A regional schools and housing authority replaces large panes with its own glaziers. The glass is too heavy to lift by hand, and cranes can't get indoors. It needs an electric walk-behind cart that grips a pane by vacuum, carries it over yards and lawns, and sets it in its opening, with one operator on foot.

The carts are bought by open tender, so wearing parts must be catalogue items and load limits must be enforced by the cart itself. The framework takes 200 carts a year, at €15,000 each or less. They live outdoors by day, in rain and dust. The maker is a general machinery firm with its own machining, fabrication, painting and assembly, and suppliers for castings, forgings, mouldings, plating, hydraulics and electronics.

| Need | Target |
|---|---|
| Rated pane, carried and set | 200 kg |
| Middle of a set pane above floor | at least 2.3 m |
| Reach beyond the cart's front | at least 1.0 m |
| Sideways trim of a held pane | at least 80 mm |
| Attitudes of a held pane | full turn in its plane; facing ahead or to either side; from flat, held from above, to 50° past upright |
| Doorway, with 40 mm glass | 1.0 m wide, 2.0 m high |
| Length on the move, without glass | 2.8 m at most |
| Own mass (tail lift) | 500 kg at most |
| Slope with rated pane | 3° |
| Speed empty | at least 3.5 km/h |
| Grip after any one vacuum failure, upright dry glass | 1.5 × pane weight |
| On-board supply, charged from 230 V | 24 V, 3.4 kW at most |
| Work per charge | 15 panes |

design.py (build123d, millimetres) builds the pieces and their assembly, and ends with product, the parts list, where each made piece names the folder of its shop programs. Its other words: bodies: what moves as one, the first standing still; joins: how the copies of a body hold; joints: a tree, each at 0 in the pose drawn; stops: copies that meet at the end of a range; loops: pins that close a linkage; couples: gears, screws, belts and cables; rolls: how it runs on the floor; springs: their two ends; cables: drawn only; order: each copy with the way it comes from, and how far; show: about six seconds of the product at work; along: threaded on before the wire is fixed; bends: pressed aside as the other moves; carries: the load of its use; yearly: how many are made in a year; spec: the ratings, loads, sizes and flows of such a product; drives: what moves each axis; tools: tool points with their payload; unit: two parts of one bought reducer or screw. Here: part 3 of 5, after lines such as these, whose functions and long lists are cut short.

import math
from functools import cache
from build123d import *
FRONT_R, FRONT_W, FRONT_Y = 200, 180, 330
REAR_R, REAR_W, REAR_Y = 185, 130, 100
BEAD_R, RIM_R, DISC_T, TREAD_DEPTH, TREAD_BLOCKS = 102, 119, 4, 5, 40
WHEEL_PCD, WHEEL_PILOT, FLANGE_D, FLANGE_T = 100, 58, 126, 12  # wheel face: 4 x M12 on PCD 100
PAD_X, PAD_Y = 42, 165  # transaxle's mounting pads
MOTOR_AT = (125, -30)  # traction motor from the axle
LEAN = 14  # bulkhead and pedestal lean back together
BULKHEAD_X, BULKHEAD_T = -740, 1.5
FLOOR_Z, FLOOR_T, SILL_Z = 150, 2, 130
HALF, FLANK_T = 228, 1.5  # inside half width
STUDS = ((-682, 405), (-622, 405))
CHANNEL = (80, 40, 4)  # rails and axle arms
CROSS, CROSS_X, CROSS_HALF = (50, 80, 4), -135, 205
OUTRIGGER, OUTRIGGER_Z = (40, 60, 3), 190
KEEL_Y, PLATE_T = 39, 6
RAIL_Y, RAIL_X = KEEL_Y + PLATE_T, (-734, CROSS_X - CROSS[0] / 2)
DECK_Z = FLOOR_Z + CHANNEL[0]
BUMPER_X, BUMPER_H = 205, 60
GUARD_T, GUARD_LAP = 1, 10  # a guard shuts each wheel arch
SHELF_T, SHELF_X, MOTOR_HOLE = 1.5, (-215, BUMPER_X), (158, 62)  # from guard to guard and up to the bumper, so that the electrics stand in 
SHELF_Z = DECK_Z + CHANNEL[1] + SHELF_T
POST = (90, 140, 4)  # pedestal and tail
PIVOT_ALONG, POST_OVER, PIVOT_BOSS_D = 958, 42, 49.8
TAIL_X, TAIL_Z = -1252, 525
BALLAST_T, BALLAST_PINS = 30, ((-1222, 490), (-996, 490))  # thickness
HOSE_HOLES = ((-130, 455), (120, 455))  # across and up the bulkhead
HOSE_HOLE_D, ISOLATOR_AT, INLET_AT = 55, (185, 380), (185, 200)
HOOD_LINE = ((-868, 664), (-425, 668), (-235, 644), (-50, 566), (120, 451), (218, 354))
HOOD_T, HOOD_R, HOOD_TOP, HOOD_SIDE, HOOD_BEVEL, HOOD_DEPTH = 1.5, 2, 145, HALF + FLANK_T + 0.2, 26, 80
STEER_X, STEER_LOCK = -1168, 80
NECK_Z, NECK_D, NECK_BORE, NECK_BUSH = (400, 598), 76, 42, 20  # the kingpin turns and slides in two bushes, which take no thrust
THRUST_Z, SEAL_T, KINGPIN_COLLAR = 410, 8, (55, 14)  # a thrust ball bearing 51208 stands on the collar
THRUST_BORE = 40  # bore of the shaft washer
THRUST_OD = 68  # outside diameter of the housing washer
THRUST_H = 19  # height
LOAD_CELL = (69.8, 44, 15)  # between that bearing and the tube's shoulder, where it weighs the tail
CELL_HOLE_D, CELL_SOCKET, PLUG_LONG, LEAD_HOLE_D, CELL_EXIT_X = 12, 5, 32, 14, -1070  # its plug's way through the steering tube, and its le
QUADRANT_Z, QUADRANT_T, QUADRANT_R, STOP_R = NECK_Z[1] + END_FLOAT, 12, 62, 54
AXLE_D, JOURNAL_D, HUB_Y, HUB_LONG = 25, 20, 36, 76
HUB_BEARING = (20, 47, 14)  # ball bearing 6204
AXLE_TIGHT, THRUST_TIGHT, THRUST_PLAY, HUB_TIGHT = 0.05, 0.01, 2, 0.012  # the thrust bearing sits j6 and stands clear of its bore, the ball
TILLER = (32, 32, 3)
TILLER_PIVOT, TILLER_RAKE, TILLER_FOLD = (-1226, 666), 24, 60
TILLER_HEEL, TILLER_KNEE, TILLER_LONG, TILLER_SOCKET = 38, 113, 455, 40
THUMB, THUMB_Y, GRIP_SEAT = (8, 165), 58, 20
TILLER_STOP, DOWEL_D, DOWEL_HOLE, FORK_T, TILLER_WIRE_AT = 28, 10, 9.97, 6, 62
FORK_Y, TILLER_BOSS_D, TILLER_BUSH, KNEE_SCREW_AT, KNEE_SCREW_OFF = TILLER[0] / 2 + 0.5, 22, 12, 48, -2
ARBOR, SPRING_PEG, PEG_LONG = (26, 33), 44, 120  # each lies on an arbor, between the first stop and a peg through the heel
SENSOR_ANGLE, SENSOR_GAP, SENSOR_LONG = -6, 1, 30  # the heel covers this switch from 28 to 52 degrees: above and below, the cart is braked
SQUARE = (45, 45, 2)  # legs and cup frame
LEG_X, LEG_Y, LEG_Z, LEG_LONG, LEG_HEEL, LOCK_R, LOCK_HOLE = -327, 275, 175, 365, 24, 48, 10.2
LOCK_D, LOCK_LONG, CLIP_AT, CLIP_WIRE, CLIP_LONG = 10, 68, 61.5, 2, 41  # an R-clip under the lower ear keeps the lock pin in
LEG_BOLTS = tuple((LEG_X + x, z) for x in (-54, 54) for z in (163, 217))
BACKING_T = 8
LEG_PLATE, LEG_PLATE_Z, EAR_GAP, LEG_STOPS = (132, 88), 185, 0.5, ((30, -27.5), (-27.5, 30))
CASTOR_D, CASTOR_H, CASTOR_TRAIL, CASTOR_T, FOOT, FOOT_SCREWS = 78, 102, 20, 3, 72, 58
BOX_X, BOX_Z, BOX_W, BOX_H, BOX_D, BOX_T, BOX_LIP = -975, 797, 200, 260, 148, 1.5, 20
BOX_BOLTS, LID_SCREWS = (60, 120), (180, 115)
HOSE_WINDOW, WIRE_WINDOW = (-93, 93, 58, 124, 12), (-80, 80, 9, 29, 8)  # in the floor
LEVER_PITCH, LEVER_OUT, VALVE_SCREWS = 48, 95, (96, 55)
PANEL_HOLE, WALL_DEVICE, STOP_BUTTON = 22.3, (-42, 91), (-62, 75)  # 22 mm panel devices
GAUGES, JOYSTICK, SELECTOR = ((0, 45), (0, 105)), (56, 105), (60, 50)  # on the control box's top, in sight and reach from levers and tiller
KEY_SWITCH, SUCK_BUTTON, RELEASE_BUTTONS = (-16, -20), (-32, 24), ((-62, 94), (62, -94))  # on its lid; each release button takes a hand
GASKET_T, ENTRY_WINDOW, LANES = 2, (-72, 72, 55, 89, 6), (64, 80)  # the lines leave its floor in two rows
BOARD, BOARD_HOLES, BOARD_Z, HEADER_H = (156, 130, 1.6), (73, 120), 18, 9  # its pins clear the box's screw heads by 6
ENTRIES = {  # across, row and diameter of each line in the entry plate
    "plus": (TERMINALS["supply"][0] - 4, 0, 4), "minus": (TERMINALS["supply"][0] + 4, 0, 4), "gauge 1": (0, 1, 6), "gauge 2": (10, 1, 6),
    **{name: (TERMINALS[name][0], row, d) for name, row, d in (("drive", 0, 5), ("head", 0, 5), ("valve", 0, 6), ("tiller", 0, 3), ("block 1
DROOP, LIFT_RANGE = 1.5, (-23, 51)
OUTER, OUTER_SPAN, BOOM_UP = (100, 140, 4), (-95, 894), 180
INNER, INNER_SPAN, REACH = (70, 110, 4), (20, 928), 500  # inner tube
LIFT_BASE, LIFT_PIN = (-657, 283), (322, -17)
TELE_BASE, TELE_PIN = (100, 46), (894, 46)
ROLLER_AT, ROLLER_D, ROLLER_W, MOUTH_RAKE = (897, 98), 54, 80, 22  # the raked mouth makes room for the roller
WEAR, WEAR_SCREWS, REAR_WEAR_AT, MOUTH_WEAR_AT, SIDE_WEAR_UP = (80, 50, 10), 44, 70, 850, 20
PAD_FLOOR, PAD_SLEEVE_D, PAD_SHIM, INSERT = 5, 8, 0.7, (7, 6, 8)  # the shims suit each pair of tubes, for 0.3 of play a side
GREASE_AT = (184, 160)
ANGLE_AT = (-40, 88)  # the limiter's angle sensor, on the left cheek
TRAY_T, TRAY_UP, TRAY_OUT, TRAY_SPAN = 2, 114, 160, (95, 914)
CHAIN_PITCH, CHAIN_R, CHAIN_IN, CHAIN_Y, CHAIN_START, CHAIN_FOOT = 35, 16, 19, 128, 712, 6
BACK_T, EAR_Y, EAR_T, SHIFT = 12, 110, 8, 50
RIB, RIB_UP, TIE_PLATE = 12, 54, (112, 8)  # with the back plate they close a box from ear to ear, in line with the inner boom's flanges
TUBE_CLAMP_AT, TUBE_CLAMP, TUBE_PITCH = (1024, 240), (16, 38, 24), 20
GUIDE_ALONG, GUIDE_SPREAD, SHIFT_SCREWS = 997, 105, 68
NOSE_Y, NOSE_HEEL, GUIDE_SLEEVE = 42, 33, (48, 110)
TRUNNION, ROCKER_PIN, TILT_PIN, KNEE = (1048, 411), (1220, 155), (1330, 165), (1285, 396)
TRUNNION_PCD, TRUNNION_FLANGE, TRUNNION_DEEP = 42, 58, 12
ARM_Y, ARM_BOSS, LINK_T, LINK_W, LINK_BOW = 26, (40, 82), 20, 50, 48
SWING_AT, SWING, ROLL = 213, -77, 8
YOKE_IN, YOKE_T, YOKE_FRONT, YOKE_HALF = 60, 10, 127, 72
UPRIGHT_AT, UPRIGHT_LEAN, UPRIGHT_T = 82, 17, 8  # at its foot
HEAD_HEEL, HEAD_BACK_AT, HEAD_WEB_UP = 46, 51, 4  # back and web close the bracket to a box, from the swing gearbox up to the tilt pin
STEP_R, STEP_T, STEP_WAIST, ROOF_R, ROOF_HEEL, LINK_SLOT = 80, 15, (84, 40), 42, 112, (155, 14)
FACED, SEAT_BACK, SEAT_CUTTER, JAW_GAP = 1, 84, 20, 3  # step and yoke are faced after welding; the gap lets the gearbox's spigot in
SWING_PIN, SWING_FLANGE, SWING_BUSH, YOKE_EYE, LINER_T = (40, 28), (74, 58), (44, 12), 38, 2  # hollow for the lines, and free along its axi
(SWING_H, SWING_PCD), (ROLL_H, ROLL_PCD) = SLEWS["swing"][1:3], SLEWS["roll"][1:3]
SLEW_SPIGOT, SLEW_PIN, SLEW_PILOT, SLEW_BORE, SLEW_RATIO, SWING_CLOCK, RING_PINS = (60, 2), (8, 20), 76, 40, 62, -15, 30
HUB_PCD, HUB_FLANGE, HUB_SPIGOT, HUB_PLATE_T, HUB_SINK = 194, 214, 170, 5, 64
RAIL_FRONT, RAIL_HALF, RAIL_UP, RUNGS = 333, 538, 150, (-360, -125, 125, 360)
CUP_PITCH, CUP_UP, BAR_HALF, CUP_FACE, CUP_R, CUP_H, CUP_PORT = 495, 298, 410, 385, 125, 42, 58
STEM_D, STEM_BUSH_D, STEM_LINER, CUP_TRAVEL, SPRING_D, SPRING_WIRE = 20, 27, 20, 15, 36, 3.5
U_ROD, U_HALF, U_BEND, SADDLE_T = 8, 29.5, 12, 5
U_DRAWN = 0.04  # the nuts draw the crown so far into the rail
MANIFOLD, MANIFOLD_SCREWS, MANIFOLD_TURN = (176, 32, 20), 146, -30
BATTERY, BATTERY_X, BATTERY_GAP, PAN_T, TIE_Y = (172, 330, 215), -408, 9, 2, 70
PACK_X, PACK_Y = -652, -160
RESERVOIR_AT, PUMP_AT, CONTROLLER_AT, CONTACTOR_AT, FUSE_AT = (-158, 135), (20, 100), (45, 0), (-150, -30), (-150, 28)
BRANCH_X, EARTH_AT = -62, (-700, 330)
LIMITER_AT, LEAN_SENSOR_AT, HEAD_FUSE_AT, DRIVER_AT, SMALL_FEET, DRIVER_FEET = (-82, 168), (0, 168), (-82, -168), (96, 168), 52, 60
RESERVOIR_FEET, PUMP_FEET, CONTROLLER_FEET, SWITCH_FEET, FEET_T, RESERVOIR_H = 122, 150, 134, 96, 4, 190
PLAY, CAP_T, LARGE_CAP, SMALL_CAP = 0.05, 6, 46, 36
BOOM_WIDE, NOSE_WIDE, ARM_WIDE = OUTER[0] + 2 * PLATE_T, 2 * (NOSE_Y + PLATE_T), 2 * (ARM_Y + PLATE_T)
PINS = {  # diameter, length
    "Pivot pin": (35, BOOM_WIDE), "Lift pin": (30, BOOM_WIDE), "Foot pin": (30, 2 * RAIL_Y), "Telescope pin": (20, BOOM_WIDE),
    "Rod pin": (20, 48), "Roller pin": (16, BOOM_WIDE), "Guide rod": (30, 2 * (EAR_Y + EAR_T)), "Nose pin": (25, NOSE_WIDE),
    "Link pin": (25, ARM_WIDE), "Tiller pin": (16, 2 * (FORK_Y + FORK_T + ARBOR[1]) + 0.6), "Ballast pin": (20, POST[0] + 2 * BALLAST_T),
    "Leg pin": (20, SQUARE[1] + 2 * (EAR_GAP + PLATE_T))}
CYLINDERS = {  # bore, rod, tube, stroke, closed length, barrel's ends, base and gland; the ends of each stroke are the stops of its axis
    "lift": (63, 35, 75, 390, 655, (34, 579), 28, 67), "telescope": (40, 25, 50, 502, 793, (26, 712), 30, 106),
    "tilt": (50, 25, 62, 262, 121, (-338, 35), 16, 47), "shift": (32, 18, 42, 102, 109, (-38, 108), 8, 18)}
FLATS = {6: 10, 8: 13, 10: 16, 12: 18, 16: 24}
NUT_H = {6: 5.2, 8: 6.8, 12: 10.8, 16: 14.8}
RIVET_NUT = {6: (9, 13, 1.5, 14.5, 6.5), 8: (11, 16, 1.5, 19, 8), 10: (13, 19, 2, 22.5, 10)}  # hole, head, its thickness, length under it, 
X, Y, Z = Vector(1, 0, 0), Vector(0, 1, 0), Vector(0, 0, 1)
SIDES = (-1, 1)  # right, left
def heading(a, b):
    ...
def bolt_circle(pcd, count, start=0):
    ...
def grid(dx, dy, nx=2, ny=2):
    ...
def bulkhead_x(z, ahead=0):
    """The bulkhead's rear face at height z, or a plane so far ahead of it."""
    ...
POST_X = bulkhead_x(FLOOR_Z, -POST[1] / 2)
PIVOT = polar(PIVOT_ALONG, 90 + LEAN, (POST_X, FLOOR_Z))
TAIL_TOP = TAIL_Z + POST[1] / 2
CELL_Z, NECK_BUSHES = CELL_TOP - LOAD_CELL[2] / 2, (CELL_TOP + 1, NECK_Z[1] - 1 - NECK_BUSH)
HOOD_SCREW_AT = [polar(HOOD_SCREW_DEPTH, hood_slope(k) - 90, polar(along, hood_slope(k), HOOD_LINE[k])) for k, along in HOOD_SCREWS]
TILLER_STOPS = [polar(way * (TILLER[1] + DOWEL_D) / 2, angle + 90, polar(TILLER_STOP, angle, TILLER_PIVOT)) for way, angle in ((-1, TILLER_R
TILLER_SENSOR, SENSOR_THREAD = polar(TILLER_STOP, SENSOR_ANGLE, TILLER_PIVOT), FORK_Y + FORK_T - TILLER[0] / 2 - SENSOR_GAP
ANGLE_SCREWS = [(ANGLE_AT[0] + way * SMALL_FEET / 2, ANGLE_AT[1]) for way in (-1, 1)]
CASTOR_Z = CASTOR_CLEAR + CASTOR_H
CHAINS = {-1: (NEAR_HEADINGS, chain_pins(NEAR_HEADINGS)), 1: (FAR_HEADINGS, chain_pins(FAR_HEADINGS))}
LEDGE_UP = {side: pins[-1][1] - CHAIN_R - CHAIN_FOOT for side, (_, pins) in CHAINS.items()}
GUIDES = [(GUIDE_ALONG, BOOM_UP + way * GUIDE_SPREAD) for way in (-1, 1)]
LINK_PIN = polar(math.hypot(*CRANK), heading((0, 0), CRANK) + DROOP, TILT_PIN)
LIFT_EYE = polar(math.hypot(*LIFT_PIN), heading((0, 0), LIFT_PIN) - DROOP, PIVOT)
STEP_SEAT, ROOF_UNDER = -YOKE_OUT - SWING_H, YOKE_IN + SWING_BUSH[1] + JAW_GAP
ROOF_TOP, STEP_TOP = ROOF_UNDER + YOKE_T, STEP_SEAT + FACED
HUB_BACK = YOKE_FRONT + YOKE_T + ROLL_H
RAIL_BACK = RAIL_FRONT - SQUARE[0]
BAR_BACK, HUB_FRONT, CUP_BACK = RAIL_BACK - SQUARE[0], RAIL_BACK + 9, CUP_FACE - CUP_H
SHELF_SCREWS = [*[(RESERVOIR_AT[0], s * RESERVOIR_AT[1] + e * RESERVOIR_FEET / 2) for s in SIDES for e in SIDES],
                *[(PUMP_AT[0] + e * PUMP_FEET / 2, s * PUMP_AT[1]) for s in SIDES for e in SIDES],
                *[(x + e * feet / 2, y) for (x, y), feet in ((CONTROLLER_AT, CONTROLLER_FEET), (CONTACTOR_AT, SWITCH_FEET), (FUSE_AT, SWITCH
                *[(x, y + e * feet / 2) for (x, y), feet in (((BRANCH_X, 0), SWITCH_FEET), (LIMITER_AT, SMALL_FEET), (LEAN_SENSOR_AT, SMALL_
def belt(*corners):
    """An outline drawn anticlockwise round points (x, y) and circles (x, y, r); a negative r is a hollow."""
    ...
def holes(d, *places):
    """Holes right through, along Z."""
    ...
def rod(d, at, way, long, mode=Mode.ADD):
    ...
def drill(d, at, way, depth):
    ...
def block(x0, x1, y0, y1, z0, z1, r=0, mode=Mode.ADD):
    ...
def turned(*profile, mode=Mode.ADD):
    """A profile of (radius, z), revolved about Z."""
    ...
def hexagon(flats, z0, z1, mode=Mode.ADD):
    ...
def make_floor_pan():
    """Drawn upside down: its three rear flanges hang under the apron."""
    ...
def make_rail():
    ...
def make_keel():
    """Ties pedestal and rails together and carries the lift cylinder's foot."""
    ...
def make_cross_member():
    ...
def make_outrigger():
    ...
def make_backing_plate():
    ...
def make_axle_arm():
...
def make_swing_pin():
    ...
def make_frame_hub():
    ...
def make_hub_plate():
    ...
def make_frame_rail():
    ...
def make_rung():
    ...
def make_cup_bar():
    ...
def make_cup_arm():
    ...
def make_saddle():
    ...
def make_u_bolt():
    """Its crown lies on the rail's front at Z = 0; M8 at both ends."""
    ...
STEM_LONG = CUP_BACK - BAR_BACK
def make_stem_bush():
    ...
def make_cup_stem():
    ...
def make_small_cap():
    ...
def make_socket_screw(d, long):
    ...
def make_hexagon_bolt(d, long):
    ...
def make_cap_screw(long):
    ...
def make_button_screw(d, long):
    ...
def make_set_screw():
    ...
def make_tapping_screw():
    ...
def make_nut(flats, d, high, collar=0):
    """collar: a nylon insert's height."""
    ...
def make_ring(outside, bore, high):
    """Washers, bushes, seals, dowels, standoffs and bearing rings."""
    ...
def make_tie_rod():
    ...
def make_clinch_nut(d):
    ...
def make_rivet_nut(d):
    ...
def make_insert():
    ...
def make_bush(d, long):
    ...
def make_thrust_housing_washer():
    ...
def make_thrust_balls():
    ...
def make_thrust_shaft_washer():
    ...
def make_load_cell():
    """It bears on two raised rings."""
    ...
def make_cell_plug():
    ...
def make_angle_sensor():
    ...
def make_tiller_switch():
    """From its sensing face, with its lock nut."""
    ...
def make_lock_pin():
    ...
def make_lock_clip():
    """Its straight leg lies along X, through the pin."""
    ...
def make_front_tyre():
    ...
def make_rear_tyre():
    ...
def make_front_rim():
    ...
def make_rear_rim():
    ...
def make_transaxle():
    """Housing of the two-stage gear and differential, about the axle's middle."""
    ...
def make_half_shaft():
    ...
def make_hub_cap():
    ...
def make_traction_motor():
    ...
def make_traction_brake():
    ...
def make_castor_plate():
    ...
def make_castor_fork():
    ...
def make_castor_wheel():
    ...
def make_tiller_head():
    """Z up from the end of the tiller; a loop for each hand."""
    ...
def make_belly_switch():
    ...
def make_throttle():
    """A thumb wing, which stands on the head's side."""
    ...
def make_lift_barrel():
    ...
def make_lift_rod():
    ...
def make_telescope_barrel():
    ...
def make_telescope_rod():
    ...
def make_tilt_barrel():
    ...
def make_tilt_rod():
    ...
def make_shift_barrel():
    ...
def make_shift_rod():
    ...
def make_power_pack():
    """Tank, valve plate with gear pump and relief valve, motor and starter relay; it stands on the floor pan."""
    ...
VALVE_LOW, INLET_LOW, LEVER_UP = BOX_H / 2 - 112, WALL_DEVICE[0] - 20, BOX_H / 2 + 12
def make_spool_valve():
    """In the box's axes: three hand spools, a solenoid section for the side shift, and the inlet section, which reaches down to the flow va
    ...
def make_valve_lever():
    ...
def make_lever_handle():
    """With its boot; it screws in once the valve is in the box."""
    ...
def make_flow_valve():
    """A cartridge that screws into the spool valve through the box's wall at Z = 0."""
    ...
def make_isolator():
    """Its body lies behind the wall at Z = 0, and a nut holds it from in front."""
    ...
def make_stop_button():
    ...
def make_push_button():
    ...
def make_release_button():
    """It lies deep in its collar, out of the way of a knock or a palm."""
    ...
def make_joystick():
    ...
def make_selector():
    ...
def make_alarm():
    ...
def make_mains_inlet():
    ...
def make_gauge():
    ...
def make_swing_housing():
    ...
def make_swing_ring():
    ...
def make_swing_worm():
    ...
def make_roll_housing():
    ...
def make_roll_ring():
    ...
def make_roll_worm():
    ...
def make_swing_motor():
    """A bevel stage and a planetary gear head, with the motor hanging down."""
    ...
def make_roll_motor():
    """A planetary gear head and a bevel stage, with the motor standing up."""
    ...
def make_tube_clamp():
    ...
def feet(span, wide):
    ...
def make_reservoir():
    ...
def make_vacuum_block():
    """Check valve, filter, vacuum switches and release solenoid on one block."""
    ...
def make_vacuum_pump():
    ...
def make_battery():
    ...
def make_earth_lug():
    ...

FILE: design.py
def make_charger():
    with BuildPart() as charger:
        block(-90, 90, 0, 62, -65, 65, 6)
        with Locations((0, 62, 0)):
            with GridLocations(14, 1, 11, 1):
                Box(7, 16, 130, mode=Mode.SUBTRACT)
        for x, _ in STUDS:
            drill(8, (x - PACK_X, 0, 0), Y, 20)
    return charger.part


def make_controller():
    with BuildPart() as controller:
        feet(CONTROLLER_FEET, 100)
        block(-58, 58, -48, 48, FEET_T, 46, 8)
        for y in (-33, -11, 11, 33):
            rod(10, (-40, y, 46), Z, 10)
        block(20, 46, -30, 30, 46, 54, 2)
    return controller.part


def make_contactor():
    with BuildPart() as contactor:
        feet(SWITCH_FEET, 44)
        block(-36, 36, -22, 22, FEET_T, 70, 6)
        for x in (-20, 20):
            rod(8, (x, 0, 70), Z, 18)
    return contactor.part


@cache
def make_fuse_holder():
    with BuildPart() as fuse:
        feet(SWITCH_FEET, 36)
        block(-38, 38, -16, 16, FEET_T, 30, 4)
        for x in (-26, 26):
            rod(8, (x, 0, 30), Z, 18)
    return fuse.part


def make_head_fuse():
    with BuildPart() as fuse:
        feet(SMALL_FEET, 26)
        block(-19, 19, -13, 13, FEET_T, 36, 4)
        for x in (-11, 11):
            rod(6, (x, 0, 36), Z, 8)
    return fuse.part


def make_load_limiter():
    with BuildPart() as limiter:
        feet(SMALL_FEET, 40)
        block(-20, 20, -20, 20, FEET_T, 64, 3)
    return limiter.part


def make_motor_driver():
    with BuildPart() as driver:
        feet(DRIVER_FEET, 64)
        block(-24, 24, -32, 32, FEET_T, 84, 3)
        with Locations((24, 0, 48)):
            with GridLocations(1, 8, 1, 7):
                Box(20, 4, 72, mode=Mode.SUBTRACT)
    return driver.part


def make_cable_gland():
    """M12 x 1.5, closed on a 4 mm lead."""
    with BuildPart() as gland:
        turned((0, -8), (6, -8), (6, 5.5), (8.4, 5.5), (8.4, 16), (6, 22), (0, 22))
        hexagon(15, 0, 3.5)
        holes(4, (0, 0))
    return gland.part


@cache
def make_grommet(hole, wall):
    r, lip = hole / 2, min(4, hole / 10)
    with BuildPart() as grommet:
        turned((r - 4, -3), (r + 4, -3), (r + 4, 0), (r, 0), (r, wall), (r + lip, wall), (r + lip, wall + 3), (r - 4, wall + 3))
    return grommet.part


def make_pin_liner():
    """Keeps the lines from chafing in the swing pin."""
    r, long = SWING_PIN[1] / 2, ROOF_TOP + CAP_T - YOKE_IN + 2 * LINER_T
    with BuildPart() as liner:
        turned((r - LINER_T, -long), (r, -long), (r, 0), (r + 4, 0), (r + 4, LINER_T), (r - LINER_T, LINER_T))
    return liner.part


def window_trim(window):
    x0, x1, y0, y1, r = window
    for grown, z0, z1 in ((3, -2, 0), (0, 0, BOX_T), (3, BOX_T, BOX_T + 2)):
        block(x0 - grown, x1 + grown, y0 - grown, y1 + grown, z0, z1, r + grown)


def make_edge_trim(window):
    x0, x1, y0, y1, r = window
    with BuildPart() as trim:
        window_trim(window)
        block(x0 + 2, x1 - 2, y0 + 2, y1 - 2, -2, BOX_T + 2, r - 2, Mode.SUBTRACT)
    return trim.part


def make_entry_plate():
    """Each line is pushed through its own membrane, which seals and grips it."""
    with BuildPart() as plate:
        window_trim(ENTRY_WINDOW)
        for x, row, d in ENTRIES.values():
            holes(d, (x, LANES[row]))
    return plate.part


def chain_link(end):
    """From its own pin at X = 0 to the next link's; an end link has a foot under its lower bar, and no upper bar."""
    middle, wall = CHAIN_PITCH / 2, 3
    with BuildPart() as link:
        for side in SIDES:
            face = Plane.XZ.offset(-side * CHAIN_IN)
            extrude(face * belt((0, 0, CHAIN_R), (middle + 2, -CHAIN_R), (middle + 1, 0), (middle + 2, CHAIN_R)), wall, dir=side * Y)
            extrude(face.offset(-side * (wall + 0.2)) * belt((CHAIN_PITCH, 0, CHAIN_R), (middle - 2, CHAIN_R), (middle - 1, 0), (middle - 2, -CHAIN_R)), wall, dir=side * Y)
            block(middle - 1, middle + 1, side * (CHAIN_IN + wall) - 1, side * (CHAIN_IN + wall) + 1, -CHAIN_R, CHAIN_R)
            drill(11.2, (CHAIN_PITCH, side * CHAIN_IN, 0), side * Y, 3 * wall)
            rod(11, (0, side * CHAIN_IN, 0), side * Y, 2 * wall - 1)
        for z in (-CHAIN_R,) if end else (-CHAIN_R, CHAIN_R - wall):
            block(middle - 6, middle + 2, -CHAIN_IN - 1, CHAIN_IN + 1, z, z + wall)
        if end:
            block(middle - 8, middle + 8, -CHAIN_IN, CHAIN_IN, -CHAIN_R - CHAIN_FOOT, -CHAIN_R)
            holes(6.6, (middle, 0))
            drill(12, (middle, 0, -CHAIN_R), Z, wall)
    return link.part


@cache
def make_chain_link():
    return chain_link(False)


@cache
def make_chain_end():
    return chain_link(True)


# Where the pieces stand

def side_plate(y):
    """A plate drawn in X and Z, whose thickness runs from y to the right."""
    return Pos(0, y, 0) * Rot(90, 0, 0)


def pair(inner, t=PLATE_T):
    return [side_plate(-inner), side_plate(inner + t)]


def cross_plate(x):
    return Plane.YZ.offset(x).location


def facing(at, way, x=None):
    """A piece at a point, with its Z along way."""
    return Plane(at, x_dir=x, z_dir=way).location


def across(point, y=0):
    """A round piece on a cross axis, with its Z to the right."""
    return Pos(point[0], y, point[1]) * Rot(90, 0, 0)


def outward(point, half):
    """Both ends of a cross axis, with Z pointing out."""
    return [facing((point[0], side * half, point[1]), side * Y, X) for side in SIDES]


def aimed(a, b):
    """At the point a of the side view, with X toward b."""
    return Pos(a[0], 0, a[1]) * Rot(0, -heading(a, b), 0)


def point(frame, x=0, y=0, z=0):
    return [round(v, 3) for v in (frame * Pos(x, y, z)).position]


def way(frame, x, y, z):
    return [round(v, 6) for v in ((frame * Pos(x, y, z)).position - frame.position).normalized()]


CART = Location()
BULKHEAD = Pos(BULKHEAD_X, 0, FLOOR_Z) * Rot(0, -LEAN, 0) * cross_plate(0)
PEDESTAL = Pos(POST_X, 0, FLOOR_Z) * Rot(0, -90 - LEAN, 0)
STEERING = Pos(STEER_X, 0, 0)
THRUST_BEARING = STEERING * Pos(0, 0, THRUST_Z + THRUST_H) * Rot(180, 0, 0)
HEEL = Pos(TILLER_PIVOT[0], 0, TILLER_PIVOT[1]) * Rot(0, -90 - TILLER_RAKE, 0)
STEM = HEEL * Pos(TILLER_KNEE, 0, 0) * Rot(0, TILLER_RAKE, 0)
GRIP = STEM * Pos(TILLER_LONG, 0, 0) * Rot(0, 90, 0)
KNEE_SCREW = [STEM * place for place in outward((KNEE_SCREW_AT, KNEE_SCREW_OFF), TILLER[0] / 2)]
RETURN_SPRINGS = [across(TILLER_PIVOT, side * (FORK_Y + FORK_T + ARBOR[1] / 2) + COIL_LONG / 2) * Rot(0, 0, COIL_START) for side in SIDES]
FRONT_WHEELS, REAR_WHEELS = outward((0, FRONT_R), FRONT_Y), outward((STEER_X, REAR_R), REAR_Y)
HUBS = outward((STEER_X, REAR_R), HUB_Y)
LEGS = [Pos(LEG_X, side * LEG_Y, LEG_Z) * Rot(0, 0, side * 90) for side in SIDES]
CASTORS = [Pos(LEG_X, side * (LEG_Y + LEG_LONG), CASTOR_Z) for side in SIDES]
BOX_Y = POST[0] / 2 + RIVET_NUT[8][2]
BOXES = [facing((BOX_X, side * BOX_Y, BOX_Z), side * Y, -side * X) for side in SIDES]
BOX_TOPS = [box * Pos(0, BOX_H / 2 + BOX_T, 0) * Rot(90, 0, 0) for box in BOXES]  # Z down
BOX_FLOORS = [box * Pos(0, -BOX_H / 2, 0) * Rot(90, 0, 0) for box in BOXES]
LIDS = [box * Pos(0, 0, BOX_D + BOX_T + gap) for box, gap in zip(BOXES, (0, RIVET_NUT[6][2]))]
WALLS = [box * facing((side * BOX_W / 2, *WALL_DEVICE), side * X, Y) for side, box in zip(SIDES, BOXES)]
LEVERS = [BOXES[0] * facing((k * LEVER_PITCH, LEVER_UP, LEVER_OUT), Y, X) for k in (-1, 0, 1)]
STOP, STICK, SHIFT_SWITCH, *DIALS = (BOX_TOPS[1] * facing((*at, 0), -Z, X) for at in (STOP_BUTTON, JOYSTICK, SELECTOR, *GAUGES))
KEY, SUCK, *RELEASES = (LIDS[1] * Pos(*at) for at in (KEY_SWITCH, SUCK_BUTTON, *RELEASE_BUTTONS))
PANEL = (WALLS[1], STOP, STICK, SHIFT_SWITCH, KEY, SUCK, *RELEASES)
SENSOR = outward(TILLER_SENSOR, TILLER[0] / 2 + SENSOR_GAP)[1]
CELL_PLUG = STEERING * facing((LOAD_CELL[0] / 2 - CELL_SOCKET, 0, CELL_Z), X)
ISOLATOR, INLET = BULKHEAD * facing((*ISOLATOR_AT, BULKHEAD_T), -Z, X), BULKHEAD * facing((*INLET_AT, 0), -Z, X)
BATTERIES = [Pos(BATTERY_X + side * (BATTERY[0] + BATTERY_GAP) / 2, 0, DECK_Z + PAN_T) for side in SIDES]
BATTERY_TOP = DECK_Z + PAN_T + BATTERY[2]
PACK, CHARGER = Pos(PACK_X, PACK_Y, FLOOR_Z), Pos(PACK_X, HALF, STUDS[0][1]) * Rot(180, 0, 0)
RESERVOIRS = [Pos(RESERVOIR_AT[0], side * RESERVOIR_AT[1], SHELF_Z) for side in SIDES]
BLOCKS = [place * Pos(0, 0, RESERVOIR_H + 6) for place in RESERVOIRS]
PUMPS = [Pos(PUMP_AT[0], side * PUMP_AT[1], SHELF_Z) for side in SIDES]
CONTROLLER, CONTACTOR, FUSE = (Pos(*at, SHELF_Z) for at in (CONTROLLER_AT, CONTACTOR_AT, FUSE_AT))
BRANCH, EARTH = Pos(BRANCH_X, 0, SHELF_Z) * Rot(0, 0, 90), outward(EARTH_AT, RAIL_Y)[1]
LIMITER, LEAN_SENSOR, HEAD_FUSE = (Pos(*at, SHELF_Z) * Rot(0, 0, 90) for at in (LIMITER_AT, LEAN_SENSOR_AT, HEAD_FUSE_AT))
DRIVER = Pos(*DRIVER_AT, SHELF_Z)
EARTH_LUG = EARTH * Pos(0, 0, 0.6) * Rot(0, 0, 180)
MOTOR = facing((MOTOR_AT[0], -30, FRONT_R + MOTOR_AT[1]), Y, -Z)

BOOM = Pos(PIVOT[0], 0, PIVOT[1]) * Rot(0, DROOP, 0)
LIFT, TELESCOPE, TILT = aimed(LIFT_BASE, LIFT_EYE), BOOM * aimed(TELE_BASE, TELE_PIN), BOOM * aimed(TRUNNION, KNEE)
SHIFTER = BOOM * Pos(GUIDE_ALONG, -EAR_Y - EAR_T, BOOM_UP) * Rot(0, 0, 90)
TUBE_CLIP = BOOM * outward(TUBE_CLAMP_AT, EAR_Y + EAR_T)[0]
ANGLE_SENSOR = BOOM * outward(ANGLE_AT, BOOM_WIDE / 2)[1]
OUT = {"lift": math.dist(LIFT_BASE, LIFT_EYE), "telescope": math.dist(TELE_BASE, TELE_PIN), "tilt": math.dist(TRUNNION, KNEE), "shift": EAR_Y + EAR_T + NOSE_Y}
OUT = {name: long - CYLINDERS[name][4] for name, long in OUT.items()}  # how far each rod stands out of its closed place
REAR_PADS = [BOOM * facing((REAR_WEAR_AT, y * INNER[0] / 2, BOOM_UP + z * INNER[1] / 2 + abs(y) * SIDE_WEAR_UP), (0, y, z), X) for y, z in ((0, 1), (0, -1), (-1, 0), (1, 0))]
MOUTH_PADS = [BOOM * facing((MOUTH_WEAR_AT, y * (OUTER[0] / 2 - OUTER[2]), BOOM_UP + z * (OUTER[1] / 2 - OUTER[2]) + abs(y) * SIDE_WEAR_UP), (0, -y, -z), X) for y, z in ((0, 1), (-1, 0), (1, 0))]
LINKS = {side: [BOOM * Pos(x, side * CHAIN_Y, z) * Rot(0, -angle, 0) for angle, (x, z) in zip(*CHAINS[side])] for side in SIDES}
CHAIN_ENDS = [place for side in SIDES for place in (LINKS[side][0] * Rot(180, 0, 0), LINKS[side][-1])]
TRUNNIONS = [BOOM * place * Rot(180, 0, 0) for place in outward(TRUNNION, NOSE_WIDE / 2)]

HEAD = BOOM * Pos(TILT_PIN[0], 0, TILT_PIN[1]) * Rot(0, -DROOP, 0)
POST_AXIS = HEAD * Pos(SWING_AT, 0, 0)
YOKE = POST_AXIS * Rot(0, 0, SWING)
FRAME = YOKE * Rot(ROLL, 0, 0)
SWING_DRIVE, SWING_RING = POST_AXIS * Pos(0, 0, STEP_SEAT) * Rot(0, 0, SWING_CLOCK), YOKE * Pos(0, 0, STEP_SEAT)
ROLL_DRIVE, ROLL_RING = YOKE * cross_plate(YOKE_FRONT + YOKE_T), FRAME * cross_plate(YOKE_FRONT + YOKE_T) * Rot(0, 0, 30)
CUPS = [FRAME * cross_plate(0) * Pos(y, z, 0) * Rot(0, 0, 180 * (y > 0 or (y == 0 and z < 0))) for y, z in grid(CUP_PITCH, 2 * CUP_UP, 3, 2)]
CLAMPS = [FRAME * cross_plate(0) * Pos(y, z, 0) for y, z in grid(2 * CUP_PITCH, 2 * RAIL_UP)]
DISTRIBUTOR = FRAME * cross_plate(HUB_FRONT) * Rot(0, 0, 90 + MANIFOLD_TURN)

PIN_PLACES = [  # piece, body, place, cap
    ("Pivot pin", "boom", BOOM * across((0, 0)), "Large cap"), ("Lift pin", "boom", BOOM * across(LIFT_PIN), "Large cap"),
    ("Foot pin", "chassis", across(LIFT_BASE), "Large cap"), ("Telescope pin", "boom", BOOM * across(TELE_BASE), "Small cap"),
    ("Rod pin", "inner boom", BOOM * across(TELE_PIN), "Small cap"), ("Roller pin", "boom", BOOM * across(ROLLER_AT), "Small cap"),
    *[("Guide rod", "inner boom", BOOM * across(at), "Large cap") for at in GUIDES],
    *[("Nose pin", "nose", BOOM * across(at), "Large cap") for at in (ROCKER_PIN, TILT_PIN)],
    ("Link pin", "rocker", BOOM * across(KNEE), "Small cap"), ("Link pin", "head", BOOM * across(LINK_PIN), "Small cap"),
    ("Tiller pin", "steering", across(TILLER_PIVOT), "Small cap"),
    *[("Ballast pin", "chassis", across(at), "Large cap") for at in BALLAST_PINS],
    *[("Leg pin", "chassis", leg, "Small cap") for leg in LEGS]]
PIN_ENDS = [(name, body, place * turn * Pos(0, 0, PINS[name][1] / 2), kind) for name, body, place, kind in PIN_PLACES for turn in (Location(), Rot(180, 0, 0))]
GREASE_CAPS = [BOOM * place for place in outward(GREASE_AT, OUTER[0] / 2)]


def pins_of(piece):
    return [place for name, _, place, _ in PIN_PLACES if name == piece]


def bush_pair(at, half, long):
    return [BOOM * place * Pos(0, 0, -long) for place in outward(at, half)]


if __name__ == "__main__":
    assembly = Compound(children=[
        Pos(0, 0, FLOOR_Z) * Rot(180, 0, 0) * make_floor_pan(),  # Floor pan-1
        *[facing((0, side * RAIL_Y, FLOOR_Z + CHANNEL[0] / 2), side * Y, X) * make_rail() for side in SIDES],  # Rail
        *[place * make_keel() for place in pair(KEEL_Y)],  # Keel
        Pos(CROSS_X, 0, FLOOR_Z + CROSS[1] / 2) * Rot(0, 0, 90) * make_cross_member(),  # Cross member-1
        *[Pos(LEG_X, 0, OUTRIGGER_Z) * Rot(0, 0, side * 90) * make_outrigger() for side in SIDES],  # Outrigger
        *[place * make_backing_plate() for place in pair(HALF - BACKING_T, BACKING_T)],  # Backing plate
        *[Pos(0, side * PAD_Y, DECK_Z) * make_axle_arm() for side in SIDES],  # Axle arm
        cross_plate(BUMPER_X) * make_bumper(),  # Bumper-1
        Pos(0, 0, SHELF_Z - SHELF_T) * make_shelf(),  # Shelf-1
        *[facing((x, y, SHELF_Z - SHELF_T), -Z) * make_clinch_nut(5) for x, y in SHELF_SCREWS],  # Shelf nut
        Pos(BATTERY_X, 0, DECK_Z) * make_battery_pan(),  # Battery pan-1
        BULKHEAD * make_bulkhead(),  # Bulkhead-1
        *[place * make_flank() for place in pair(HALF, FLANK_T)],  # Flank
        *[place * make_wheel_guard() for place in pair(HALF - GUARD_T, GUARD_T)],  # Wheel guard
        PEDESTAL * make_pedestal(),  # Pedestal-1
        PEDESTAL * cross_plate(PIVOT_ALONG + POST_OVER) * make_post_cap(),  # Post cap-1
        Pos(0, 0, TAIL_Z) * cross_plate(TAIL_X - FLOOR_T) * make_post_cap(),  # Post cap-2
        across(PIVOT, OUTER[0] / 2 - 1) * make_pivot_boss(),  # Pivot boss-1
        Pos(0, 0, TAIL_Z) * make_tail(),  # Tail-1
        STEERING * make_steering_tube(),  # Steering tube-1
        Pos(bulkhead_x(HOOD_LINE[0][1]), 0, HOOD_LINE[0][1]) * make_filler(),  # Filler-1
        *[place * Rot(180, 0, 0) * make_clinch_nut(6) for at in HOOD_SCREW_AT for place in outward(at, HALF)],  # Clinch nut
        *[box * Pos(x, y, -RIVET_NUT[8][2]) * make_rivet_nut(8) for box in BOXES for x, y in grid(*BOX_BOLTS)],  # Rivet nut
        *[Pos(BATTERY_X, side * TIE_Y, DECK_Z) * make_rivet_nut(8) for side in SIDES],  # Rivet nut
        STEERING * Pos(STOP_R, 0, TAIL_TOP) * make_rivet_nut(10),  # Stop nut-1
        EARTH * make_ring(10, 5.3, 0.6),  # Earth lock washer-1
        EARTH_LUG * make_earth_lug(),  # Earth lug-1
        EARTH_LUG * Pos(0, 0, 1) * make_socket_screw(5, 8),  # Earth screw-1
        *[place * make_ballast() for place in pair(POST[0] / 2, BALLAST_T)],  # Ballast

        aimed(*HOOD_LINE[0:2]) * make_hood_rear(),  # Hood rear-1
        aimed(*HOOD_LINE[1:3]) * make_hood_crown(),  # Hood crown-1
        aimed(*HOOD_LINE[2:4]) * make_hood_shoulder(),  # Hood shoulder-1
        aimed(*HOOD_LINE[3:5]) * make_hood_slope(),  # Hood slope-1
        aimed(*HOOD_LINE[4:6]) * make_hood_nose(),  # Hood nose-1
        Pos(0, 0, HOOD_LINE[-1][1]) * cross_plate(HOOD_LINE[-1][0]) * make_hood_front(),  # Hood front-1
        *[place * make_button_screw(6, 12) for at in HOOD_SCREW_AT for place in outward(at, HOOD_SIDE + HOOD_T)],  # Hood screw

        Pos(0, 0, FRONT_R) * make_transaxle(),  # Transaxle-1
        MOTOR * make_traction_motor(),  # Traction motor-1
        MOTOR * make_traction_brake(),  # Traction brake-1
        *[place * make_half_shaft() for place in FRONT_WHEELS],  # Half shaft
        *[Pos(x, y, DECK_Z + CHANNEL[2]) * make_hexagon_bolt(10, 20) for x, y in grid(2 * PAD_X, 2 * PAD_Y)],  # Axle bolt
        *[place * make_front_rim() for place in FRONT_WHEELS],  # Front rim
        *[place * make_front_tyre() for place in FRONT_WHEELS],  # Front tyre
        *[place * make_hub_cap() for place in FRONT_WHEELS],  # Hub cap
        *[place * Pos(x, y, DISC_T) * make_hexagon_bolt(12, 16) for place in FRONT_WHEELS + REAR_WHEELS for x, y in bolt_circle(WHEEL_PCD, 4)],  # Wheel bolt

        STEERING * make_kingpin(),  # Kingpin-1
        THRUST_BEARING * make_thrust_shaft_washer(),  # Thrust race-1
        THRUST_BEARING * make_thrust_balls(),  # Thrust balls-1
        THRUST_BEARING * make_thrust_housing_washer(),  # Thrust seat-1
        *[STEERING * Pos(0, 0, z) * make_bush(THRUST_BORE, NECK_BUSH) for z in NECK_BUSHES],  # Kingpin bush
        STEERING * Pos(0, 0, NECK_Z[0] + 1) * make_ring(THRUST_OD + THRUST_PLAY, KINGPIN_COLLAR[0], SEAL_T),  # Kingpin seal-1
        STEERING * Pos(0, 0, THRUST_Z + THRUST_H) * make_load_cell(),  # Load cell-1
        CELL_PLUG * make_cell_plug(),  # Cell plug-1
        Pos(CELL_EXIT_X, 0, TAIL_Z - POST[1] / 2) * make_grommet(LEAD_HOLE_D, POST[2]),  # Tail grommet-1
        Pos(CELL_EXIT_X, 0, TAIL_TOP) * make_cable_gland(),  # Cable gland-1
        STEERING * Pos(STOP_R, 0, TAIL_TOP + RIVET_NUT[10][2]) * make_socket_screw(10, 25),  # Stop screw-1
        across((STEER_X, REAR_R)) * make_rear_axle(),  # Rear axle-1
        STEERING * facing((0, 0, REAR_R - (AXLE_D + AXLE_TIGHT) / 2 - 16), -Z) * make_set_screw(),  # Axle screw-1
        *[place * make_wheel_hub() for place in HUBS],  # Wheel hub
        *[place * Pos(0, 0, z) * make_ring(HUB_BEARING[1], 29.2, HUB_BEARING[2]) for place in HUBS for z in (0, HUB_LONG - HUB_BEARING[2])],  # Hub bearing outer
        *[place * Pos(0, 0, z) * make_ring(28.6, HUB_BEARING[0], HUB_BEARING[2]) for place in HUBS for z in (0, HUB_LONG - HUB_BEARING[2])],  # Hub bearing inner
        *[place * Pos(0, 0, HUB_BEARING[2]) * make_hub_spacer() for place in HUBS],  # Hub spacer
        *[place * Pos(0, 0, HUB_LONG) * make_ring(28, 17, 2.5) for place in HUBS],  # Axle washer
        *[place * Pos(0, 0, HUB_LONG + 2.5) * make_nut(FLATS[16], 16, NUT_H[16], 4.8) for place in HUBS],  # Axle nut
        *[place * make_rear_rim() for place in REAR_WHEELS],  # Rear rim
        *[place * make_rear_tyre() for place in REAR_WHEELS],  # Rear tyre
        STEERING * Pos(0, 0, QUADRANT_Z) * make_quadrant(),  # Quadrant-1
        *[place * make_tiller_fork() for place in pair(FORK_Y, FORK_T)],  # Tiller fork
        across(TILLER_STOPS[1], 25) * make_ring(DOWEL_D, 0, 50),  # Tiller stop-1
        *[across(at, PEG_LONG / 2) * make_ring(DOWEL_D, 0, PEG_LONG) for at in (TILLER_STOPS[0], PEG_AT)],  # Tiller peg
        STEERING * Pos(0, 0, QUADRANT_Z + QUADRANT_T) * make_ring(37, 13, 3),  # Quadrant washer-1
        STEERING * Pos(0, 0, QUADRANT_Z + QUADRANT_T + 3) * make_hexagon_bolt(12, 20),  # Quadrant bolt-1
        HEEL * make_tiller_heel(),  # Tiller heel-1
        across(TILLER_PIVOT, TILLER[0] / 2) * make_tiller_boss(),  # Tiller boss-1
        STEM * make_tiller_stem(),  # Tiller stem-1
        *[place * Pos(0, 0, -TILLER_BUSH) * make_bush(PINS["Tiller pin"][0], TILLER_BUSH) for place in outward(TILLER_PIVOT, TILLER[0] / 2)],  # Tiller bush
        *[place * make_spring_arbor() for place in outward(TILLER_PIVOT, FORK_Y + FORK_T)],  # Spring arbor
        *[place * make_tiller_spring() for place in RETURN_SPRINGS],  # Tiller spring
        KNEE_SCREW[0] * make_button_screw(6, 40),  # Knee screw-1
        KNEE_SCREW[1] * make_nut(FLATS[6], 6, NUT_H[6], 1.8),  # Knee nut-1
        SENSOR * make_tiller_switch(),  # Tiller switch-1
        GRIP * make_tiller_head(),  # Tiller head-1
        GRIP * make_belly_switch(),  # Belly switch-1
        *[GRIP * place * make_throttle() for place in outward(THUMB, THUMB_Y)],  # Throttle
        GRIP * outward((0, -TILLER_SOCKET / 2), GRIP_SEAT)[0] * make_button_screw(6, 50),  # Grip screw-1
        GRIP * outward((0, -TILLER_SOCKET / 2), GRIP_SEAT)[1] * make_nut(FLATS[6], 6, NUT_H[6], 1.8),  # Grip nut-1

        *[place * make_leg_plate() for place in pair(HALF + FLANK_T)],  # Leg plate
        *[leg * (Pos(0, 0, z) if side > 0 else Pos(0, 0, z + PLATE_T) * Rot(180, 0, 0)) * make_leg_ear() for side, leg in zip(SIDES, LEGS) for z in (-PINS["Leg pin"][1] / 2, PINS["Leg pin"][1] / 2 - PLATE_T)],  # Leg ear
        *[leg * Pos(x, side * y, -30) * make_ring(DOWEL_D, 0, 60) for side, leg in zip(SIDES, LEGS) for x, y in LEG_STOPS],  # Leg stop
        *[outward(at, HALF + FLANK_T + PLATE_T)[k] * make_socket_screw(8, 16) for k in (0, 1) for at in LEG_BOLTS],  # Leg screw
        *[leg * make_leg() for leg in LEGS],  # Leg
        *[leg * Pos(LEG_LONG, 0, 0) * Rot(0, 90, 0) * make_ankle() for leg in LEGS],  # Ankle
        *[place * make_foot() for place in CASTORS],  # Foot
        *[leg * Pos(LOCK_R, 0, PINS["Leg pin"][1] / 2) * make_lock_pin() for leg in LEGS],  # Lock pin
        *[leg * Pos(LOCK_R, 0, PINS["Leg pin"][1] / 2 - CLIP_AT) * make_lock_clip() for leg in LEGS],  # Lock clip
        *[place * make_castor_plate() for place in CASTORS],  # Castor plate
        *[place * Pos(x, y, PLATE_T) * make_socket_screw(6, 20) for place in CASTORS for x, y in grid(FOOT_SCREWS, FOOT_SCREWS)],  # Castor screw
        *[place * facing((x, y, -CASTOR_T), -Z) * make_nut(FLATS[6], 6, NUT_H[6], 1.8) for place in CASTORS for x, y in grid(FOOT_SCREWS, FOOT_SCREWS)],  # Castor nut
        *[place * make_castor_fork() for place in CASTORS],  # Castor fork
        *[place * across((-CASTOR_TRAIL, CASTOR_D / 2 - CASTOR_H)) * make_castor_wheel() for place in CASTORS],  # Castor wheel

        *[place * make_battery() for place in BATTERIES],  # Battery
        Pos(BATTERY_X, 0, BATTERY_TOP) * make_battery_clamp(),  # Battery clamp-1
        *[Pos(BATTERY_X, side * TIE_Y, BATTERY_TOP + 14) * make_tie_rod() for side in SIDES],  # Tie rod
        *[Pos(BATTERY_X, side * TIE_Y, BATTERY_TOP + SADDLE_T) * make_nut(FLATS[8], 8, NUT_H[8]) for side in SIDES],  # Tie nut
        PACK * make_power_pack(),  # Power pack-1
        CHARGER * make_charger(),  # Charger-1
        *[outward(at, HALF + FLANK_T)[k] * make_socket_screw(8, 16) for k in (0, 1) for at in STUDS],  # Flank screw
        *[place * Rot(0, 0, 90) * make_reservoir() for place in RESERVOIRS],  # Reservoir
        *[place * make_vacuum_block() for place in BLOCKS],  # Vacuum block
        *[place * make_vacuum_pump() for place in PUMPS],  # Vacuum pump
        CONTROLLER * make_controller(),  # Traction controller-1
        CONTACTOR * make_contactor(),  # Contactor-1
        FUSE * make_fuse_holder(),  # Main fuse-1
        BRANCH * make_fuse_holder(),  # Branch fuse-1
        HEAD_FUSE * make_head_fuse(),  # Head fuse-1
        DRIVER * make_motor_driver(),  # Motor driver-1
        LIMITER * make_load_limiter(),  # Load limiter-1
        LEAN_SENSOR * make_angle_sensor(),  # Lean sensor-1
        *[Pos(x, y, SHELF_Z + FEET_T) * make_socket_screw(5, 10) for x, y in SHELF_SCREWS],  # Shelf screw
        *[BULKHEAD * Pos(x, y, 0) * make_grommet(HOSE_HOLE_D, BULKHEAD_T) for x, y in HOSE_HOLES],  # Grommet
        Pos(*MOTOR_HOLE, SHELF_Z - SHELF_T) * make_grommet(HOSE_HOLE_D, SHELF_T),  # Grommet-3
        ISOLATOR * make_isolator(),  # Isolator-1
        INLET * make_mains_inlet(),  # Mains inlet-1

        BOXES[0] * make_box_shell(),  # Box shell-1
        BOX_FLOORS[0] * make_box_floor(),  # Box floor-1
        BOX_FLOORS[0] * make_edge_trim(HOSE_WINDOW),  # Hose trim-1
        BOX_FLOORS[0] * make_edge_trim(WIRE_WINDOW),  # Wire trim-1
        BOXES[1] * make_control_shell(),  # Control shell-1
        BOX_FLOORS[1] * Pos(0, 0, BOX_T) * Rot(0, 180, 0) * make_control_floor(),  # Control floor-1
        BOX_FLOORS[1] * make_entry_plate(),  # Entry plate-1
        BOXES[1] * Pos(0, 0, BOX_D) * make_lid_gasket(),  # Lid gasket-1
        *[BOXES[1] * Pos(x, y, BOX_D) * make_rivet_nut(6) for x, y in grid(*LID_SCREWS, 2, 3)],  # Lid nut
        BOX_TOPS[0] * make_valve_top(),  # Valve top-1
        BOX_TOPS[1] * make_control_top(),  # Control top-1
        LIDS[0] * Pos(0, 0, -BOX_T) * make_valve_lid(),  # Valve lid-1
        LIDS[1] * Pos(0, 0, -BOX_T) * make_control_lid(),  # Control lid-1
        *[box * Pos(x, y, BOX_T) * make_socket_screw(8, 25) for box in BOXES for x, y in grid(*BOX_BOLTS)],  # Box screw
        *[LIDS[0] * Pos(x, y, 0) * make_tapping_screw() for x, y in grid(*LID_SCREWS, 2, 3)],  # Lid screw
        *[LIDS[1] * Pos(x, y, 0) * make_button_screw(6, 20) for x, y in grid(*LID_SCREWS, 2, 3)],  # Panel screw
        BOXES[0] * make_spool_valve(),  # Spool valve-1
        *[place * make_valve_lever() for place in LEVERS],  # Valve lever
        *[place * make_lever_handle() for place in LEVERS],  # Lever handle
        *[BOX_TOPS[0] * facing((side * VALVE_SCREWS[0] / 2, VALVE_SCREWS[1], 0), -Z) * make_button_screw(6, 12) for side in SIDES],  # Valve screw
        WALLS[0] * make_flow_valve(),  # Flow valve-1
        WALLS[1] * make_alarm(),  # Alarm-1
        STOP * make_stop_button(),  # Stop button-1
        STICK * make_joystick(),  # Joystick-1
        SHIFT_SWITCH * make_selector(),  # Shift switch-1
        KEY * make_selector(),  # Key switch-1
        SUCK * make_push_button(),  # Push button-1
        *[place * make_release_button() for place in RELEASES],  # Release button
        *[place * make_nut(27, 22, 5) for place in (ISOLATOR * Pos(0, 0, BULKHEAD_T), INLET * Pos(0, 0, -BULKHEAD_T - 5), *[front * Pos(0, 0, -BOX_T - 5) for front in PANEL])],  # Panel nut
        *[place * make_gauge() for place in DIALS],  # Gauge
        *[place * Pos(0, 0, -BOX_T - 5) * make_nut(17, 13.16, 5) for place in DIALS],  # Gauge nut
        *[BOXES[1] * Pos(x, y, 0) * make_ring(4.2, 3, BOARD_Z) for x, y in grid(*BOARD_HOLES, 3, 2)],  # Standoff
        BOXES[1] * Pos(0, 0, BOARD_Z) * make_relay_board(),  # Relay board-1
        *[BOXES[1] * Pos(x, y, BOARD_Z + BOARD[2]) * make_socket_screw(3, 8) for x, y in grid(*BOARD_HOLES, 3, 2)],  # Board screw

        BOOM * Pos(0, 0, BOOM_UP) * make_outer_boom(),  # Outer boom-1
        BOOM * Pos(0, 0, BOOM_UP) * cross_plate(OUTER_SPAN[0] - FLOOR_T) * make_boom_cap(),  # Boom cap-1
        BOOM * pair(OUTER[0] / 2)[0] * make_cheek(),  # Cheek-1
        BOOM * pair(OUTER[0] / 2)[1] * make_left_cheek(),  # Left cheek-1
        ANGLE_SENSOR * make_angle_sensor(),  # Angle sensor-1
        *[BOOM * outward(at, BOOM_WIDE / 2 + FEET_T)[1] * make_socket_screw(5, 10) for at in ANGLE_SCREWS],  # Sensor screw
        *[BOOM * place * make_lift_lug() for place in pair(OUTER[0] / 2)],  # Lift lug
        *[BOOM * place * make_roller_lug() for place in pair(OUTER[0] / 2)],  # Roller lug
        BOOM * Pos(0, 0, TRAY_UP) * make_right_tray(),  # Right tray-1
        BOOM * Pos(0, 0, TRAY_UP) * make_left_tray(),  # Left tray-1
        *[BOOM * facing((CHAIN_START - CHAIN_PITCH / 2, side * CHAIN_Y, TRAY_UP), -Z) * make_clinch_nut(6) for side in SIDES],  # Tray nut
        *[place * make_bush(35, 30) for place in bush_pair((0, 0), OUTER[0] / 2 - 1, 30)],  # Pivot bush
        BOOM * across(ROLLER_AT) * make_roller(),  # Roller-1
        *[place * make_bush(16, 20) for place in bush_pair(ROLLER_AT, OUTER[0] / 2 - 1, 20)],  # Roller bush
        *[place * make_pad_shim() for place in MOUTH_PADS + REAR_PADS],  # Pad shim
        *[place * Pos(0, 0, PAD_SHIM) * make_mouth_pad() for place in MOUTH_PADS],  # Mouth pad
        *[place * facing((x, 0, PAD_SHIM), -Z) * make_insert() for place in MOUTH_PADS for x in wear_screws(0)],  # Pad insert
        *[place * facing((x, 0, -OUTER[2]), -Z) * make_button_screw(6, 12) for place in MOUTH_PADS for x in wear_screws(0)],  # Mouth screw
        *[place * make_small_cap() for place in GREASE_CAPS],  # Small cap
        *[place * Pos(0, 0, CAP_T) * make_cap_screw(10) for place in GREASE_CAPS],  # Grease screw
        LIFT * make_lift_barrel(),  # Lift barrel-1
        LIFT * Pos(OUT["lift"], 0, 0) * make_lift_rod(),  # Lift rod-1
        TELESCOPE * make_telescope_barrel(),  # Telescope barrel-1
        TELESCOPE * Pos(OUT["telescope"], 0, 0) * make_telescope_rod(),  # Telescope rod-1

        BOOM * Pos(0, 0, BOOM_UP) * make_inner_boom(),  # Inner boom-1
        *[place * Pos(0, 0, PAD_SHIM) * make_wear_pad() for place in REAR_PADS],  # Wear pad
        *[place * Pos(x, 0, PAD_SHIM) * make_ring(PAD_SLEEVE_D, 6.2, PAD_FLOOR) for place in REAR_PADS for x in wear_screws(0)],  # Pad sleeve
        *[place * Pos(x, 0, PAD_SHIM + PAD_FLOOR) * make_button_screw(6, 12) for place in REAR_PADS for x in wear_screws(0)],  # Pad screw
        BOOM * cross_plate(INNER_SPAN[1]) * make_back_plate(),  # Back plate-1
        *[BOOM * Pos(INNER_SPAN[1] + BACK_T + RIB / 2, 0, BOOM_UP + side * RIB_UP) * Rot(0, 0, 90) * make_rib() for side in SIDES],  # Rib
        BOOM * Pos(0, 0, BOOM_UP) * cross_plate(INNER_SPAN[1] + BACK_T + RIB) * make_tie_plate(),  # Tie plate-1
        *[BOOM * place * make_ear() for place in pair(EAR_Y, EAR_T)],  # Ear
        *[BOOM * place * make_rod_lug() for place in pair(PINS["Rod pin"][1] / 2 - PLATE_T)],  # Rod lug
        BOOM * Pos(0, -CHAIN_Y, LEDGE_UP[-1] - FORK_T) * make_right_ledge(),  # Right ledge-1
        BOOM * Pos(0, CHAIN_Y, LEDGE_UP[1] - FORK_T) * make_left_ledge(),  # Left ledge-1
        *[place * make_chain_link() for side in SIDES for place in LINKS[side][1:-1]],  # Chain link
        *[place * make_chain_end() for place in CHAIN_ENDS],  # Chain end
        *[place * Pos(CHAIN_PITCH / 2, 0, -CHAIN_R) * make_button_screw(6, 12) for place in CHAIN_ENDS],  # Chain screw
        TUBE_CLIP * make_tube_clamp(),  # Tube clamp-1
        TUBE_CLIP * Pos(0, 0, TUBE_CLAMP[2]) * make_button_screw(6, 30),  # Clamp screw-1

        BOOM * pair(NOSE_Y)[0] * make_right_nose_plate(),  # Right nose plate-1
        BOOM * pair(NOSE_Y)[1] * make_left_nose_plate(),  # Left nose plate-1
        *[BOOM * across(at, GUIDE_SLEEVE[1] / 2) * make_guide_sleeve() for at in GUIDES],  # Guide sleeve
        *[place * make_bush(30, 30) for at in GUIDES for place in bush_pair(at, GUIDE_SLEEVE[1] / 2, 30)],  # Guide bush
        SHIFTER * make_shift_barrel(),  # Shift barrel-1
        SHIFTER * Pos(OUT["shift"], 0, 0) * make_shift_rod(),  # Shift rod-1
        *[SHIFTER * facing((-PLATE_T, 0, side * SHIFT_SCREWS / 2), -X) * make_socket_screw(8, 16) for side in SIDES],  # Shift screw
        BOOM * outward((GUIDE_ALONG, BOOM_UP), NOSE_WIDE / 2)[1] * make_socket_screw(10, 25),  # Rod screw-1
        TILT * make_tilt_barrel(),  # Tilt barrel-1
        TILT * Pos(OUT["tilt"], 0, 0) * make_tilt_rod(),  # Tilt rod-1
        *[place * make_trunnion() for place in TRUNNIONS],  # Trunnion
        *[place * facing((x, y, -CAP_T), -Z) * make_socket_screw(6, 12) for place in TRUNNIONS for x, y in bolt_circle(TRUNNION_PCD, 4)],  # Trunnion screw
        *[BOOM * aimed(ROCKER_PIN, KNEE) * place * make_rocker() for place in pair(ARM_Y)],  # Rocker
        *[BOOM * across(at, ARM_BOSS[1] / 2) * make_arm_boss() for at in (ROCKER_PIN, TILT_PIN)],  # Arm boss

        *[place * make_bush(25, 25) for at in (ROCKER_PIN, TILT_PIN) for place in bush_pair(at, ARM_BOSS[1] / 2, 25)],  # Arm bush
        BOOM * aimed(KNEE, LINK_PIN) * side_plate(LINK_T / 2) * make_curved_link(),  # Curved link-1
        *[BOOM * across(at, LINK_T / 2) * make_bush(25, LINK_T) for at in (KNEE, LINK_PIN)],  # Link bush
        *[BOOM * place * make_link_spacer() for place in outward(LINK_PIN, LINK_T / 2 + 0.3)],  # Link spacer

        *[HEAD * place * make_head_plate() for place in pair(ARM_Y)],  # Head plate
        HEAD * Pos(UPRIGHT_AT, 0, STEP_TOP) * Rot(0, UPRIGHT_LEAN, 0) * cross_plate(0) * make_upright(),  # Upright-1
        HEAD * cross_plate(HEAD_BACK_AT) * make_head_back(),  # Head back-1
        HEAD * Pos(0, 0, HEAD_WEB_UP) * make_head_web(),  # Head web-1
        POST_AXIS * Pos(0, 0, ROOF_UNDER) * make_head_roof(),  # Head roof-1
        POST_AXIS * Pos(0, 0, STEP_TOP - STEP_T) * make_head_step(),  # Head step-1
        POST_AXIS * Pos(0, 0, ROOF_TOP) * Rot(180, 0, 0) * make_swing_pin(),  # Swing pin-1
        POST_AXIS * Pos(0, 0, ROOF_TOP + CAP_T) * make_pin_liner(),  # Pin liner-1
        *[POST_AXIS * Pos(x, y, ROOF_TOP + CAP_T) * make_socket_screw(6, 16) for x, y in bolt_circle(SWING_FLANGE[1], 4, 45)],  # Swing screw
        SWING_DRIVE * make_swing_housing(),  # Swing housing-1
        SWING_DRIVE * make_swing_worm(),  # Swing worm-1
        SWING_RING * make_swing_ring(),  # Swing ring-1
        SWING_DRIVE * make_swing_motor(),  # Swing motor-1
        YOKE * Pos(0, 0, YOKE_IN) * make_yoke_roof(),  # Yoke roof-1
        YOKE * Pos(0, 0, YOKE_IN) * make_bush(SWING_PIN[0], SWING_BUSH[1]),  # Swing bush-1
        YOKE * Pos(0, 0, -YOKE_IN) * Rot(180, 0, 0) * make_yoke_floor(),  # Yoke floor-1
        YOKE * cross_plate(YOKE_FRONT) * make_yoke_front(),  # Yoke front-1
        ROLL_DRIVE * make_roll_housing(),  # Roll housing-1
        ROLL_DRIVE * make_roll_worm(),  # Roll worm-1
        ROLL_RING * make_roll_ring(),  # Roll ring-1
        ROLL_DRIVE * make_roll_motor(),  # Roll motor-1
        *[SWING_DRIVE * facing((x, y, FACED - STEP_T), -Z) * make_socket_screw(10, 30) for x, y in bolt_circle(SWING_PCD, 6, 30)],  # Step screw
        *[ROLL_DRIVE * facing((x, y, -YOKE_T), -Z) * make_socket_screw(10, 25) for x, y in bolt_circle(ROLL_PCD, 6, 30)],  # Slew screw
        *[YOKE * Pos(x, y, -YOKE_IN) * make_socket_screw(10, 25) for x, y in bolt_circle(SWING_PCD, 6)],  # Slew screw
        *[SWING_DRIVE * Pos(x, y, -SLEW_PIN[1] / 2) * make_ring(SLEW_PIN[0], 5, SLEW_PIN[1]) for x, y in bolt_circle(SWING_PCD, 2)],  # Slew pin
        *[YOKE * Pos(x, y, -YOKE_IN - SLEW_PIN[1]) * make_ring(SLEW_PIN[0], 5, SLEW_PIN[1]) for x, y in bolt_circle(SWING_PCD, 2, RING_PINS)],  # Slew pin

        FRAME * cross_plate(HUB_BACK) * make_frame_hub(),  # Frame hub-1
        *[FRAME * cross_plate(HUB_FRONT - HUB_SINK) * Pos(x, y) * make_socket_screw(10, 45) for x, y in bolt_circle(ROLL_PCD, 6, 30)],  # Hub screw
        FRAME * cross_plate(RAIL_BACK - HUB_PLATE_T) * make_hub_plate(),  # Hub plate-1
        *[FRAME * cross_plate(RAIL_BACK) * Pos(x, y) * make_socket_screw(8, 20) for x, y in bolt_circle(HUB_PCD, 6, 30)],  # Frame screw
        *[FRAME * Pos(RAIL_FRONT - SQUARE[0] / 2, 0, side * RAIL_UP) * Rot(0, 0, 90) * make_frame_rail() for side in SIDES],  # Frame rail
        *[FRAME * Pos(RAIL_FRONT - SQUARE[0] / 2, y, 0) * Rot(0, 90, 0) * make_rung() for y in RUNGS],  # Rung
        *[FRAME * Pos(RAIL_BACK - SQUARE[0] / 2, side * CUP_PITCH, 0) * Rot(0, 90, 0) * make_cup_bar() for side in SIDES],  # Cup bar
        *[FRAME * Pos(RAIL_BACK - SQUARE[0] / 2, 0, 0) * Rot(0, -side * 90, 0) * make_cup_arm() for side in SIDES],  # Cup arm
        *[clamp * Pos(0, 0, BAR_BACK - SADDLE_T) * make_saddle() for clamp in CLAMPS],  # Saddle
        *[clamp * Pos(side * U_HALF, 0, RAIL_FRONT - U_DRAWN) * Rot(0, 0, 90) * make_u_bolt() for clamp in CLAMPS for side in SIDES],  # U-bolt
        *[clamp * facing((x, y, BAR_BACK - SADDLE_T), -Z) * make_nut(FLATS[8], 8, NUT_H[8]) for clamp in CLAMPS for x, y in grid(2 * U_HALF, 2 * U_HALF)],  # Saddle nut
        *[cup * Pos(0, 0, BAR_BACK) * make_stem_bush() for cup in CUPS],  # Stem bush
        *[cup * Pos(0, 0, BAR_BACK + z) * make_bush(STEM_D, STEM_LINER) for z in (1, STEM_LONG - CUP_TRAVEL - STEM_LINER - 1) for cup in CUPS],  # Stem liner
        *[cup * Pos(0, 0, BAR_BACK) * make_cup_stem() for cup in CUPS],  # Cup stem
